**Clamping bolt for 16 mm welding tables**

**Who needs it**
Welders who build up modular tables and fixtures. They line up and clamp three stacked parts, often with no access from below. Present bolts with bare balls dent aluminium parts.

**What it is**
A removable bolt that is dropped through the holes from above, tightened, released and lifted out.

**It must fit**
- Holes of 16.0 to 16.2 mm; mouths rounded to 2 mm, or bevelled 2 mm x 45°
- Three parts of nominally 12 mm, 34 to 38 mm together
- The shop's 6 mm hex key (ISO 2936)

**Targets**
- Play in a 16.0 mm hole: 0.1 mm at most
- Clamping force on steel: at least 3.5 kN, from no more than 12 Nm on the key
- On aluminium: 1.5 kN, with no dent deeper than 0.05 mm
- Sideways load across a joint between parts: 50 kN
- Loose to tight in 6 turns or fewer
- Height above the stack: 25 mm at most
- Space needed below the stack, also while setting: 18 mm at most
- Mass: 150 g at most, since a welder carries a dozen or more

**Use and environment**
- One hand sets it until snug; the bolt must not spin along
- No loose parts, and nothing to adjust for thickness
- Spatter, grinding dust, and table parts at up to 150 °C
- 25,000 settings over its life

**Business**
- 2,000 bolts a year
- Factory cost: 40 euros at most
- Processes and suppliers are open

**Design reasoning**

**What has to happen under the table**

The bolt has to pass a 16.0 mm hole, become wider than the hole once it is through, and pull from below. I take 4 kN as the design load, a little above the 3.5 kN asked.

The simplest anchor is a ring of balls pushed out of the shank. On aluminium, 1.5 kN over four balls is 375 N each along the bolt, or 530 N square to a 45° contact. I allow the aluminium 250 MPa, about its yield, which asks for 2.1 mm² of contact. A 6 mm ball has to sink about 0.15 mm into a 2 mm radius to find it, three times the dent allowed. A swinging crossbar is the next idea. To lap 2 mm onto the flat beyond each side of the 20 mm mouth it must be 24 mm long. Pivoted at its middle, it clears the mouth only with the pivot about 8 mm below the stack, and its lower end then hangs 20 mm down. I have 18 mm.

So I choose four jaws that fold into pockets in the shank. Each carries a strip of a 45° cone, which touches the rounded mouth along about 8 mm of arc and lies flat on a bevelled one. The same 2.1 mm² is then a band 0.26 mm wide, and on a 2 mm radius that is about 0.004 mm deep.

**Taking up 4 mm of thickness**

A cam lever would be quick. To take up 4 mm it needs 2 mm of eccentricity, and to hold itself at a friction of 0.1 it needs a radius of 20 mm. That is 40 mm of cam where 25 mm is allowed. A screw does it in less height.

The body with its jaws hangs in the hole, a collar lies on the top part, and a handwheel on a spindle bears on the collar. Turning the spindle into the body first opens the jaws, then draws the body up through the collar. The collar slides on the body's neck, so the stack itself sets the height and nobody adjusts anything.

The thread is M8 x 1.25. The longest case, from fully backed out to a 34 mm stack with bevelled 16.2 mm holes, takes 6.4 mm of travel, or 5.1 turns. A 1 mm pitch would need 6.4 turns and miss the target. The lead angle is 3.2° against a friction angle of about 8° even at a friction of 0.12, so the thread holds itself.

With friction of 0.2 in the thread and under the handwheel, the torque works on an effective lever of 2.4 mm, so 10 Nm gives 4.2 kN. A hand's 1 Nm gives only 0.4 kN. The handwheel therefore brings the stack together and a 6.1 mm hexagon socket, 6 mm deep, does the rest.

**Opening the jaws and then leaving them alone**

The spindle must go on travelling after the jaws are out. Its tip is a 90° cone that runs up into a plain 5.9 mm stem. The cone pushes four 3 mm balls outward by 0.6 mm, and each ball tips its jaw. Once the balls sit on the cylinder they cannot push the spindle back.

I could let the spindle touch the jaws directly. Windows as wide as the 5.9 mm pocket floors would leave about 13 mm² of body in tension, or 310 MPa at 4 kN. With 3.1 mm ball holes about 36 mm² remain, and 4 kN gives 110 MPa. The floors also survive for the jaws to fold against. A 4 mm ball would reach 1 mm further out and use up the 1 mm wall between the jaw's ball notch and its ring groove.

Each jaw rocks on the top of a heel 1.3 mm high. The mouth presses it inward and down at 45°, along a line that crosses the pocket floor 0.7 mm below that edge. The load therefore turns the jaw further out, until its foot lies flat on the ledge and its heel flat on the floor, at 16°. There it stands 0.06 mm clear of its ball, so the balls carry no clamping load. An O-ring round all four jaws, above the rocking edge, folds them again. Folded, the ring measures 15.9 mm at most and the jaws 15.8 mm, inside the 15.96 mm shank.

**The shank, the neck and a captive spindle**

Sideways load crosses the shank where it is tapped: π/4 x (15.96² − 8²) = 150 mm², so 50 kN makes a mean of 334 MPa. Even at a yield of 750 MPa, 42CrMo4 takes about 430 MPa in shear. Grinding to 15.96 mm leaves 0.04 mm of play in a 16.0 mm hole.

The neck is 14.5 mm across with two flats at 9.9 mm, which key the collar. An O-ring in the collar's underside grips the top part, so the collar stands still and holds the body still. The collar has to reach past the 20 mm mouth to find flat metal. Its 22.5 mm flange leaves a flat rim from 20.8 to 21.7 mm, or 30 mm², which sees 133 MPa at 4 kN. I give the handwheel the same 22.5 mm. At 30 mm, its 14 mm of height would add about 34 g and use up the whole margin to 150 g.

Nothing may come loose, so two 2.5 mm pins cross the neck beside a slim 6 mm length of the spindle. Backed out, a 45° shoulder on the spindle meets them. The flats leave only 0.85 mm of wall beside the bore, so the pins lie in the thick round sides. The slim length carries 4 kN at 141 MPa, or about 220 MPa with the thread's twist; the bar yields at about 750 MPa.

**Making 2,000 a year for 40 euros each**

Body, spindle and collar are round and few, so all three are turned from 42CrMo4 bar, which needs no dies. The body is then cross-drilled and milled, hardened, and ground on the shank. Its pockets have 1.3 mm corners for the cutter. The spindle starts as quenched and tempered bar; it is knurled, threaded and broached, and only the tip is induction-hardened and ground, clear of the thread. The collar is milled from below and hardened.

The jaws are different: 8,000 a year, each with a cone, a groove, a notch and two sloping seats. I estimate that cutting those from bar would cost several times as much as moulding them, so to hold the 40 euros I have them metal injection moulded in S7 tool steel and hardened right through. Groove and notch both open along the radius, so the mould pulls straight. Balls, pins and O-rings are stock sizes. The rings are FKM, since nitrile gives up near 100 °C. All the steel parts I make are blackened.

**Putting it together**

The friction ring goes into the collar and the collar over the neck. The spindle is screwed in and left 3.7 mm above its mid-grip place, the collar is lifted against the handwheel, and both pins are driven in from one flat. Then come the balls, the jaws over them, and last the return ring, rolled over the nose.

**Check against the brief**

- **Stack of 34 to 38 mm:** met at nominal sizes; 32.9 to 38.1 mm on rounded mouths. Bevelled mouths let the jaws sit higher, so the range starts at about 33.75 mm there, and at 33.85 mm in a 16.2 mm hole. Both margins are thin, and the tolerances have yet to be summed: if they use them up, the handwheel meets the body before it clamps, and the travel must grow.
- **Play:** met, 0.04 mm in a 16.0 mm hole.
- **Clamping force:** met, 4.2 kN from 10 Nm at a friction of 0.2.
- **Dents in aluminium:** to be tested; I estimate 0.004 mm.
- **Sideways load:** met, 334 MPa at 50 kN against about 430 MPa.
- **Turns:** met, 5.1 at worst.
- **Height above:** met, 22.3 mm.
- **Space below:** met, 14.6 mm with the bolt released in a 34 mm stack and 9.1 mm clamped.
- **Mass:** met, 130 g at most.
- **Heat:** met for the rings, which stand about 200 °C; the oil must be chosen to suit.
- **Spatter and dust:** not shown. Nose and pockets are open, so the bolt needs a trial in both, and a seal if it jams.
- **One-handed setting:** to be tested. On bevelled mouths the friction ring is squeezed by only about 0.1 mm, and by 0.03 mm in a 16.2 mm hole, so its groove must be shallower.
- **No loose parts, no adjustment:** the second is met, as the stack sets the height. The first stays open: if the return ring breaks, jaws and balls can fall out. They need a catch of their own, which isn't in the model yet.
- **25,000 settings:** to be tested.
- **Cost:** not costed; it takes quotes for every piece and the mould. Moulded jaws, bar stock and standard bought parts serve it.

Torque is a poor measure of force. At a friction of 0.12 the same 10 Nm gives about 6.5 kN, so the thread is oiled and never greased, and the 1.5 kN for aluminium wants only 2.3 to 3.6 Nm. The jaws' cones are the most heavily pressed faces: at 4 kN each bears 1,414 N along 8 mm of a rounded steel mouth, which peaks at about 1,800 MPa as long as both stay elastic. At the jaws' seats I estimate peaks of 930 MPa at the foot and 700 MPa at the heel. All three are still to be tested. At 6.5 kN the foot's peak would be about 1,500 MPa, more than the hardened body can be trusted with, so foot and ledge must bear on a larger area. Forcing the spindle back against its pins with the key can dent its shoulder, which must be hardened too. The captive spindle cannot be taken out for cleaning, so the cone is greased through the open nose. A slack or burnt return ring is replaced over the nose.

design.py (build123d, millimetres) builds the pieces and their assembly, and ends with product, the parts list, where each made piece names the folder of its shop programs. Its other words: bodies: what moves as one, the first standing still; joins: how the copies of a body hold; joints: a tree, each at 0 in the pose drawn; after: joints that move first; holds_by: the pair that keeps a setting, or hand, or load; stops: copies that meet at the end of a range; followers: pushed along until they touch; springs: their two ends; order: each copy with the way it comes from, and how far; show: about six seconds of the product at work; stands: false if it is held, hung or bolted down; mounted: what a wall, door or bench holds; part_of: the larger machine; carries: the load of its use; yearly: how many are made in a year; spec: the ratings, loads, sizes and flows of such a product; aside: pushed off its place meanwhile.

FILE: design.py
from math import cos, radians, sin, sqrt, tan

from build123d import *


# Welding table, system 16: holes of 16 with a rounded mouth, three parts of about 12 in the stack
TABLE_HOLE, TABLE_MOUTH_R = 16, 2
GRIP_MIN, GRIP_MAX, RATED_N, RATED_NM = 33.3, 38.1, 4000, 10

# Body; heights are from the tip of the nose
SHANK_D, SHANK_TOP = TABLE_HOLE - 0.04, 42
NOSE_D, NOSE_R = 7.5, 1
NOSE_H = (SHANK_D - NOSE_D) / 2
NECK_D, NECK_FLATS, SHOULDER_Z, SHOULDER_R = 14.5, 9.9, 42.5, 0.2
NECK_Z = SHANK_TOP + (SHANK_D - NECK_D) / 2
JAWS = 4
LEDGE_Z, POCKET_H, POCKET_R, LAND_W = 5, 6, 1.3, 2.2
SEAT_X = 4.5  # flat floor of the pockets
SEAT_W = 2 * SEAT_X - sqrt(2) * LAND_W  # from it the walls flare at 45 degrees
RELIEF_Z, RELIEF_W, RELIEF_D, ROOT_R = 6, 2.6, 12.4, 0.5
BORE_D, DRILL_POINT = 6, 140
THREAD_D, PITCH, CORE_D = 8, 1.25, 6.8  # ISO metric M8
CORE_Z, TAPPED_Z, CLEAR_Z, CLEAR_D = 12.5, 15, 35, 8.2  # the spindle stays over three pitches from the tap's end
BALL_D, BALL_Z, BALL_HOLE_D = 3, 8.4, 3.1
PIN_D, PIN_L, PIN_END, PIN_GROOVE = 2.5, 8, 0.3, 0.3  # grooved pins, ISO 8745, as fitted: their ridges of 2.65 are pressed flat
PIN_Z, PIN_GAP = 46.5, 0.15  # they lie from flat to flat, on both sides of the spindle and clear of it

# Jaw, folded; heights are from the ledge
JAW_D, JAW_H, JAW_R, TOE_R, JAW_GAP = 15.8, 5.85, 1.3, 0.9, 0.45
LIP_Z, LIP_R, TILT = 5.45, 0.3, 16  # the bevel ends in a flat top, to fold under the pocket's ceiling
GROOVE_Z, GROOVE_W, GROOVE_BLEND = 2.75, 1.6, 0.2
GROOVE_D = 12.9  # folded, the ring lies within the shank
JAW_BACK, NOTCH_R = SEAT_X + 0.02, 1.8
HEEL_H = 1.3  # it rocks on the top of its heel: the load passes below and seats it, the ring above and folds it
BALL_PLAY = 0.06  # seated, the jaw is clear of its ball
CORD = 1.5  # of the return ring
RING_D = 11.5  # its bore before it is stretched

# Diamond knurl, DIN 82 RGE 1.0
KNURL_D, KNURL_TEETH, KNURL_ROW, KNURL_H, KNURL_TIP = 22.5, 60, 0.9, 0.35, 0.1

# Collar; heights are from its underside
COLLAR_Z, COLLAR_H, FLANGE_H = 44.7, 8.3, 5.2
HUB_D, COLLAR_R, FOOT_R = 18, 1, 0.4
KEY_W, KEY_L, KEY_R = NECK_FLATS + 0.1, NECK_D + 0.3, 2
MOUTH_D, MOUTH_H = 16.4, 0.6  # goes down over the body's shoulder
FRICTION_D, FRICTION_CORD = 16.5, 1.5  # O-ring that grips the hole's mouth, so that the bolt doesn't spin
FRICTION_SEAT_D, FRICTION_W, FRICTION_H = 17.4, 1.7, 1.05  # its groove, which stretches it

# Spindle; heights are those of the body
TOP, WHEEL_Z, WHEEL_R = 67, COLLAR_Z + COLLAR_H, 1.5
WAIST_Z, WAIST_D, WAIST_R = (WHEEL_Z + TOP) / 2, 20.5, 1
HEX_AF, HEX_MOUTH = 6.1, 7.2  # socket as in ISO 4762, for an ISO 2936 key of 6
HEX_H, PILOT_H = 6, 7
STEM_D, TIP_D, CONE_ANGLE = BORE_D - 0.1, 3, 45
CENTRE_D = 1.8  # centre hole of 60 degrees
THREAD_FROM, THREAD_TO = 21, 39
THREAD_LEAD = (THREAD_D - STEM_D) / 2
SHAFT_D = 6  # the pins lie beside this slim length, and the 45 degree shoulder under it meets their flanks
STOP_H = (THREAD_D - SHAFT_D) / 2

# The mechanism, with the jaws out
JAW_OUT = Pos(SEAT_X, 0, LEDGE_Z + HEEL_H) * Rot(0, TILT, 0) * Pos(-SEAT_X, 0, -HEEL_H)
LEDGE_ON_JAW = Plane(JAW_OUT.inverse() * Pos(SEAT_X, 0, LEDGE_Z))
LIP = (JAW_OUT * Pos(JAW_D / 2, 0, LIP_Z)).position
RING = (JAW_OUT * Pos((GROOVE_D + CORD) / 2, 0, GROOVE_Z)).position
FACE_APEX = LIP.X + LIP.Z
STACK_Z = round(FACE_APEX - TABLE_HOLE / 2 - TABLE_MOUTH_R * (2 - sqrt(2)), 1)  # underside of the clamped stack
CLAMP_SPARE, FOLD_SPARE = 0.4, 0.2  # travel beyond the thinnest stack, and beyond the folded jaws
DOWN, UP = COLLAR_Z - STACK_Z - GRIP_MIN + CLAMP_SPARE, STACK_Z + GRIP_MAX - COLLAR_Z  # the collar's travel for clamping
BODY_H = WHEEL_Z - DOWN
CONE_Z = BALL_Z - UP  # the balls are on the stem over the whole grip
TIP_Z = CONE_Z - (STEM_D - TIP_D) / 2 / tan(radians(CONE_ANGLE))
BALL_X = (STEM_D + BALL_D) / 2
BALL_ON_JAW = (JAW_OUT.inverse() * Pos(BALL_X, 0, BALL_Z)).position
BALL_TRAVEL = BALL_X - BALL_ON_JAW.X
# Backed out so far, the spindle is on its stop, the jaws are folded, and the handwheel still keeps the collar on the flats
RELEASE = round(UP + BALL_D / 2 * tan(radians(CONE_ANGLE / 2)) + BALL_TRAVEL / tan(radians(CONE_ANGLE)) + FOLD_SPARE, 1)
PIN_Y = (SHAFT_D + PIN_D) / 2 + PIN_GAP
STOP_Z = PIN_Z + PIN_Y - THREAD_D / 2 - PIN_D / sqrt(2) - RELEASE
ON_BASE, BEHIND = (Align.CENTER, Align.CENTER, Align.MIN), (Align.MAX, Align.CENTER, Align.CENTER)


def point_h(d, angle=DRILL_POINT):
    return d / 2 / tan(radians(angle / 2))


def corner(sketch, x, y):
    return sketch.vertices().sort_by_distance((x, y))[0]


def diamonds(middle, rows):
    """A drum of knurl pyramids, so many rows to each side of its middle; the turned diameter blunts their tips."""
    def point(i, j):
        r = KNURL_D / 2 + (-KNURL_H if (i + j) % 2 else KNURL_TIP)
        return r * cos(radians(i * 180 / KNURL_TEETH)), r * sin(radians(i * 180 / KNURL_TEETH)), middle + j * KNURL_ROW

    flanks = [[point(i, j), point(i + a, j), point(i, j + b)] for j in range(-rows, rows + 1) for i in range(j % 2, 2 * KNURL_TEETH, 2)
              for a in (-1, 1) for b in (-1, 1) if abs(j + b) <= rows]
    ends = [[point(i, j) for i in range(2 * KNURL_TEETH)] for j in (-rows, rows)]
    return Solid(Shell([Face(Wire.make_polygon(points)) for points in flanks + ends]))


def make_body():
    with BuildPart() as pocket:
        for x in SEAT_X, SHANK_D:
            with BuildSketch(Plane.YZ.offset(x)):
                RectangleRounded(SEAT_W + 2 * (x - SEAT_X), POCKET_H, POCKET_R, align=(Align.CENTER, Align.MIN))
        loft(ruled=True)
    with BuildPart() as body:
        with BuildSketch(Plane.XZ) as section:
            Polygon((0, 0), (NOSE_D / 2, 0), (SHANK_D / 2, NOSE_H), (SHANK_D / 2, SHANK_TOP), (NECK_D / 2, NECK_Z), (NECK_D / 2, BODY_H), (0, BODY_H), align=None)
            fillet([corner(section, NOSE_D / 2, 0), corner(section, SHANK_D / 2, NOSE_H)], NOSE_R)
            with Locations((RELIEF_D / 2, RELIEF_Z)):  # the return ring crosses the lands here
                RectangleRounded(SHANK_D, RELIEF_W, ROOT_R, align=Align.MIN, mode=Mode.SUBTRACT)
        revolve()
        for d, z in (BORE_D, 0), (CORE_D, CORE_Z), (THREAD_D, TAPPED_Z), (CLEAR_D, CLEAR_Z):
            with Locations((0, 0, BODY_H)):
                Hole(d / 2, BODY_H - z)
        with BuildSketch(Plane.XZ):  # flats that key the collar
            with Locations((NECK_FLATS / 2, SHOULDER_Z)):
                RectangleRounded(SHANK_D, SHANK_D, SHOULDER_R, align=Align.MIN)
            mirror(about=Plane.YZ)
        extrude(amount=SHANK_D, both=True, mode=Mode.SUBTRACT)
        with Locations((0, 0, LEDGE_Z)), PolarLocations(0, JAWS):
            add(pocket, mode=Mode.SUBTRACT)
        with Locations(Plane.XZ, Plane.YZ), Locations((0, BALL_Z)):
            Hole(BALL_HOLE_D / 2)
        with Locations(Plane.YZ), Locations((-PIN_Y, PIN_Z), (PIN_Y, PIN_Z)):
            Hole(PIN_D / 2)
    return body.part


def jaw_ring():
    """The grooved half disc of which a jaw is a sector."""
    with BuildPart() as ring:
        with BuildSketch(Plane.YZ) as section:
            Polygon((0, -HEEL_H), (JAW_D / 2, -HEEL_H), (JAW_D / 2, JAW_H), (0, JAW_H), align=None)
            with Locations((JAW_D / 2, GROOVE_Z)):
                SlotOverall(JAW_D - GROOVE_D, GROOVE_W, mode=Mode.SUBTRACT)
            fillet([corner(section, JAW_D / 2, GROOVE_Z + side * GROOVE_W / 2) for side in (-1, 1)], GROOVE_BLEND)
        revolve(axis=-Axis.Z, revolution_arc=180)
        with Locations(JAW_OUT.inverse()):  # tilted out, the face is a cone of 45 degrees about the bolt's axis, and bears over its width
            Cone(FACE_APEX, 0, FACE_APEX, rotation=(0, 0, 180), align=ON_BASE, mode=Mode.INTERSECT)
        fillet(ring.edges().sort_by_distance((JAW_D / 2, 0, LIP_Z))[0], LIP_R)
    return ring.part


def make_jaw():
    ring, inset = jaw_ring(), LAND_W / 2 + JAW_GAP
    with BuildPart() as jaw:
        with Locations(Rot(0, 0, -45) * Pos(inset, inset, -JAW_H)):
            Box(JAW_D / 2, JAW_D / 2, 2 * JAW_H, align=Align.MIN)
        fillet(jaw.faces().sort_by(Axis.Z)[-1].edges(), JAW_R)
        split(bisect_by=LEDGE_ON_JAW)  # tilted out, the foot lies flat on the ledge
        fillet(jaw.faces().sort_by(Axis.Z)[0].edges(), TOE_R)
        add(ring, mode=Mode.INTERSECT)
        split(bisect_by=Plane.YZ.offset(JAW_BACK))
        with Locations(LEDGE_ON_JAW):  # and the heel lies flat against the seat
            Box(JAW_D, JAW_D, JAW_H, align=BEHIND, mode=Mode.SUBTRACT)
        with Locations(BALL_ON_JAW - (NOTCH_R - BALL_D / 2 - BALL_PLAY, 0, 0)):
            Sphere(NOTCH_R, rotation=(0, 0, 180), mode=Mode.SUBTRACT)
    return jaw.part


def make_collar():
    knurl = diamonds(FLANGE_H / 2, 3)
    with BuildPart() as flange:
        Cylinder(KNURL_D / 2, FLANGE_H, align=ON_BASE)
        fillet(flange.edges().sort_by(Axis.Z)[0], FOOT_R)
        fillet(flange.edges().sort_by(Axis.Z)[-1], COLLAR_R)
        add(knurl, mode=Mode.INTERSECT)
    with BuildPart() as hollow:
        Cone(MOUTH_D / 2, MOUTH_D / 2 - MOUTH_H, MOUTH_H, align=ON_BASE)
        with BuildSketch():  # keyed hole
            RectangleRounded(KEY_W, KEY_L, KEY_R)
        extrude(amount=COLLAR_H)
        with BuildSketch():  # groove for the friction ring
            Circle(FRICTION_SEAT_D / 2 + FRICTION_W)
            Circle(FRICTION_SEAT_D / 2, mode=Mode.SUBTRACT)
        extrude(amount=FRICTION_H)
    with BuildPart() as collar:
        Cylinder(HUB_D / 2, COLLAR_H, align=ON_BASE)
        fillet(collar.edges().sort_by(Axis.Z)[-1], COLLAR_R)
        add(flange)
        add(hollow, mode=Mode.SUBTRACT)
    return collar.part


def make_spindle():
    knurl = diamonds(WAIST_Z, 8)
    with BuildPart() as spindle:
        with BuildSketch(Plane.XZ) as wheel:
            Polygon((0, WHEEL_Z), (KNURL_D / 2, WHEEL_Z), (KNURL_D / 2, TOP), (HEX_MOUTH / 2, TOP), (HEX_AF / 2, TOP - (HEX_MOUTH - HEX_AF) / 2),
                    (HEX_AF / 2, TOP - PILOT_H), (0, TOP - PILOT_H - point_h(HEX_AF)), align=None)
            fillet(wheel.vertices().group_by(Axis.X)[-1], WHEEL_R)
            with Locations((WAIST_D / 2 + WAIST_R, WAIST_Z)):
                Circle(WAIST_R, mode=Mode.SUBTRACT)
        revolve()
        with BuildSketch(Plane.XY.offset(TOP)):
            RegularPolygon(HEX_AF / 2, 6, major_radius=False)
        extrude(amount=-HEX_H, mode=Mode.SUBTRACT)
        add(knurl, mode=Mode.INTERSECT)
        with BuildSketch(Plane.XZ) as shank:
            Polygon((0, TIP_Z + point_h(CENTRE_D, 60)), (CENTRE_D / 2, TIP_Z), (TIP_D / 2, TIP_Z), (STEM_D / 2, CONE_Z), (STEM_D / 2, THREAD_FROM),
                    (THREAD_D / 2, THREAD_FROM + THREAD_LEAD), (THREAD_D / 2, STOP_Z), (SHAFT_D / 2, STOP_Z + STOP_H), (SHAFT_D / 2, WHEEL_Z),
                    (HUB_D / 2, WHEEL_Z), (0, WHEEL_Z + WHEEL_R), align=None)
            fillet([corner(shank, SHAFT_D / 2, z) for z in (STOP_Z + STOP_H, WHEEL_Z)], ROOT_R)
        revolve()
    return spindle.part


def make_ball():
    with BuildPart() as ball:
        Sphere(BALL_D / 2)
    return ball.part


def make_pin():
    with BuildPart() as pin:
        Cylinder(PIN_D / 2, PIN_L)
        fillet(pin.edges().filter_by(GeomType.CIRCLE), PIN_END)
        with PolarLocations(PIN_D / 2, 3):
            Cylinder(PIN_GROOVE / 2, PIN_L / 2, align=ON_BASE, mode=Mode.SUBTRACT)
    return pin.part


def make_ring(bore, cord):
    with BuildPart() as ring:
        Torus((bore + cord) / 2, cord / 2)
    return ring.part


WAYS = {k + 1: Rot(0, 0, k * 360 / JAWS) for k in range(JAWS)}
TURN = 360 / PITCH  # degrees of the handwheel for 1 mm


def at(k, *point):
    """A point of the first jaw's mechanism, carried round to jaw k."""
    return [round(v, 3) for v in (WAYS[k] * Pos(*point)).position]


if __name__ == "__main__":
    jaw, ball, pin = make_jaw(), make_ball(), make_pin()
    assembly = Compound(children=[
        Location() * make_body(),  # Body-1
        Location() * make_spindle(),  # Spindle-1
        Pos(0, 0, COLLAR_Z) * make_collar(),  # Collar-1
        *[way * JAW_OUT * jaw for way in WAYS.values()],  # Jaw
        *[way * Pos(BALL_X, 0, BALL_Z) * ball for way in WAYS.values()],  # Ball
        *[Pos(0, side * PIN_Y, PIN_Z) * Rot(0, 90, 0) * pin for side in (-1, 1)],  # Securing pin
        Pos(0, 0, RING.Z) * make_ring(2 * RING.X - CORD, CORD),  # Return ring-1
        Pos(0, 0, COLLAR_Z + FRICTION_H - FRICTION_CORD / 2) * make_ring(FRICTION_SEAT_D, FRICTION_CORD),  # Friction ring-1
    ])

product = {
    "name": "Welding table clamping bolt",
    "yearly": 2000,
    "pieces": {
        "Body": {"folder": "body", "material": "alloy steel 42CrMo4", "finish": "blackened steel",
                 "threads": [{"male": False, "d": THREAD_D, "pitch": PITCH, "from": [0, 0, CLEAR_Z], "to": [0, 0, TAPPED_Z]}]},
        "Spindle": {"folder": "spindle", "material": "alloy steel 42CrMo4", "finish": "blackened steel",
                    "threads": [{"male": True, "d": THREAD_D, "pitch": PITCH, "from": [0, 0, THREAD_FROM + THREAD_LEAD], "to": [0, 0, THREAD_TO]}]},
        "Collar": {"folder": "collar", "material": "alloy steel 42CrMo4", "finish": "blackened steel"},
        "Jaw": {"folder": "jaw", "material": "tool steel S7", "finish": "blackened steel"},
        "Ball": {"bought": f"BALL {BALL_D}"},
        "Securing pin": {"bought": f"hardened grooved pin ISO 8745 {PIN_D} x {PIN_L}", "material": "alloy steel 42CrMo4", "finish": "blackened steel"},
        "Return ring": {"bought": f"ORING {RING_D}x{CORD}", "material": "rubber FKM"},  # stretched 12% on the folded jaws, 17% as drawn
        "Friction ring": {"bought": f"ORING {FRICTION_D}x{FRICTION_CORD}", "material": "rubber FKM"}},
    "bodies": {"body": ["Body-1"], "spindle": ["Spindle-1"], "collar": ["Collar-1", "Friction ring-1"],
               **{f"ball {k}": [f"Ball-{k}"] for k in WAYS}, **{f"jaw {k}": [f"Jaw-{k}"] for k in WAYS}},
    "joins": [["Friction ring-1", "Collar-1", "press"],  # stretched 5% onto the inner wall of its groove
              *[[f"Securing pin-{k}", "Body-1", "press"] for k in (1, 2)]],
    "joints": [
        {"name": "screw", "type": "screw", "on": "body", "moves": "spindle", "at": [0, 0, CLEAR_Z], "axis": [0, 0, 1], "pitch": PITCH,
         "range": [-DOWN * TURN, RELEASE * TURN]},
        {"name": "grip", "type": "slide", "on": "body", "moves": "collar", "at": [0, 0, COLLAR_Z], "axis": [0, 0, 1], "range": [-DOWN, RELEASE],
         "after": {"screw": RELEASE * TURN}, "holds_by": "load"},  # the stack sets its height
        *[{"name": f"push {k}", "type": "slide", "on": "body", "moves": f"ball {k}", "at": at(k, BALL_X, 0, BALL_Z), "axis": at(k, 1, 0, 0),
           "range": [-BALL_TRAVEL - FOLD_SPARE, 0]} for k in WAYS],  # the balls also roll
        *[{"name": f"tilt {k}", "type": "hinge", "on": "body", "moves": f"jaw {k}", "at": at(k, SEAT_X, 0, LEDGE_Z + HEEL_H), "axis": at(k, 0, 1, 0),
           "range": [-TILT, 0]} for k in WAYS]],  # no pin: the ring holds the jaw on ledge, seat and ball
    "stops": [{"joint": "screw", "at": -DOWN * TURN, "between": ["Spindle-1", "Body-1"]},
              {"joint": "screw", "at": RELEASE * TURN, "between": ["Spindle-1", "Securing pin-1"]},
              {"joint": "grip", "at": -DOWN, "between": ["Collar-1", "Body-1"]},
              {"joint": "grip", "at": RELEASE, "between": ["Collar-1", "Spindle-1"]},
              *[{"joint": f"tilt {k}", "at": 0, "between": [f"Jaw-{k}", "Body-1"]} for k in WAYS]],
    "followers": [*[{"joint": f"push {k}", "between": [f"Ball-{k}", "Spindle-1"], "toward": -1} for k in WAYS],
                  *[{"joint": f"tilt {k}", "between": [f"Jaw-{k}", f"Ball-{k}"], "toward": -1} for k in WAYS],
                  {"joint": "grip", "between": ["Collar-1", "Spindle-1"], "toward": 1}],  # the bolt hangs on its collar by its weight; held by the shank, the collar drops
    # One ring shrinks round all four jaws; it is listed once for each pair of opposite ones
    "springs": [{"copy": "Return ring-1", "from": [f"jaw {k}", at(k, *RING)], "to": [f"jaw {k + 2}", at(k + 2, *RING)]} for k in (1, 2)],
    "order": [{"put": ["Body-1"]},
              {"group": "collar", "steps": [{"put": ["Collar-1"]}, {"put": ["Friction ring-1"], "from": [0, 0, -1], "travel": 5}]},
              {"put": ["@collar"], "from": [0, 0, 1], "travel": 10},
              {"put": ["Spindle-1"], "from": [0, 0, 1], "travel": 55},
              *[{"put": [f"Securing pin-{k}"], "from": [1, 0, 0], "travel": 16,  # driven in to the middle, with the spindle backed out and the collar lifted
                 "aside": {copy: [0, 0, RELEASE - FOLD_SPARE] for copy in ("Spindle-1", "Collar-1", "Friction ring-1")}} for k in (1, 2)],
              *[{"put": [f"{piece}-{k}"], "from": at(k, 1, 0, 0), "travel": 10} for piece in ("Ball", "Jaw") for k in WAYS],
              {"put": ["Return ring-1"], "from": [0, 0, -1], "travel": 12}],  # rolled over the nose while a nest holds the jaws
    "show": [{"move": {"screw": RELEASE * TURN}, "seconds": 2}, {"move": {"screw": -DOWN * TURN}, "seconds": 3}, {"move": {"screw": 0}, "seconds": 1}],
    "carries": [{"on": [f"Jaw-{k}"], "newtons": round(RATED_N / JAWS * sqrt(2)), "way": at(k, -sqrt(0.5), 0, -sqrt(0.5))} for k in WAYS],
    "stands": False, "mounted": ["Body-1"], "part_of": "welding table",  # the body only stands in the table's holes
    "spec": {"size": [KNURL_D, KNURL_D, TOP], "grams": 130, "mates": [["Body-1", "weld bolt 16"]],
             "work": [{"drive": "screw", "by": "hand", "out": "grip", "travel": GRIP_MAX - GRIP_MIN, "newtons": RATED_N, "rated": 1000 * RATED_NM}],
             "loads": [{"joint": "screw", "newton_metres": RATED_NM}, {"on": "Collar-1", "newtons": RATED_N, "way": [0, 0, 1]}]},
}
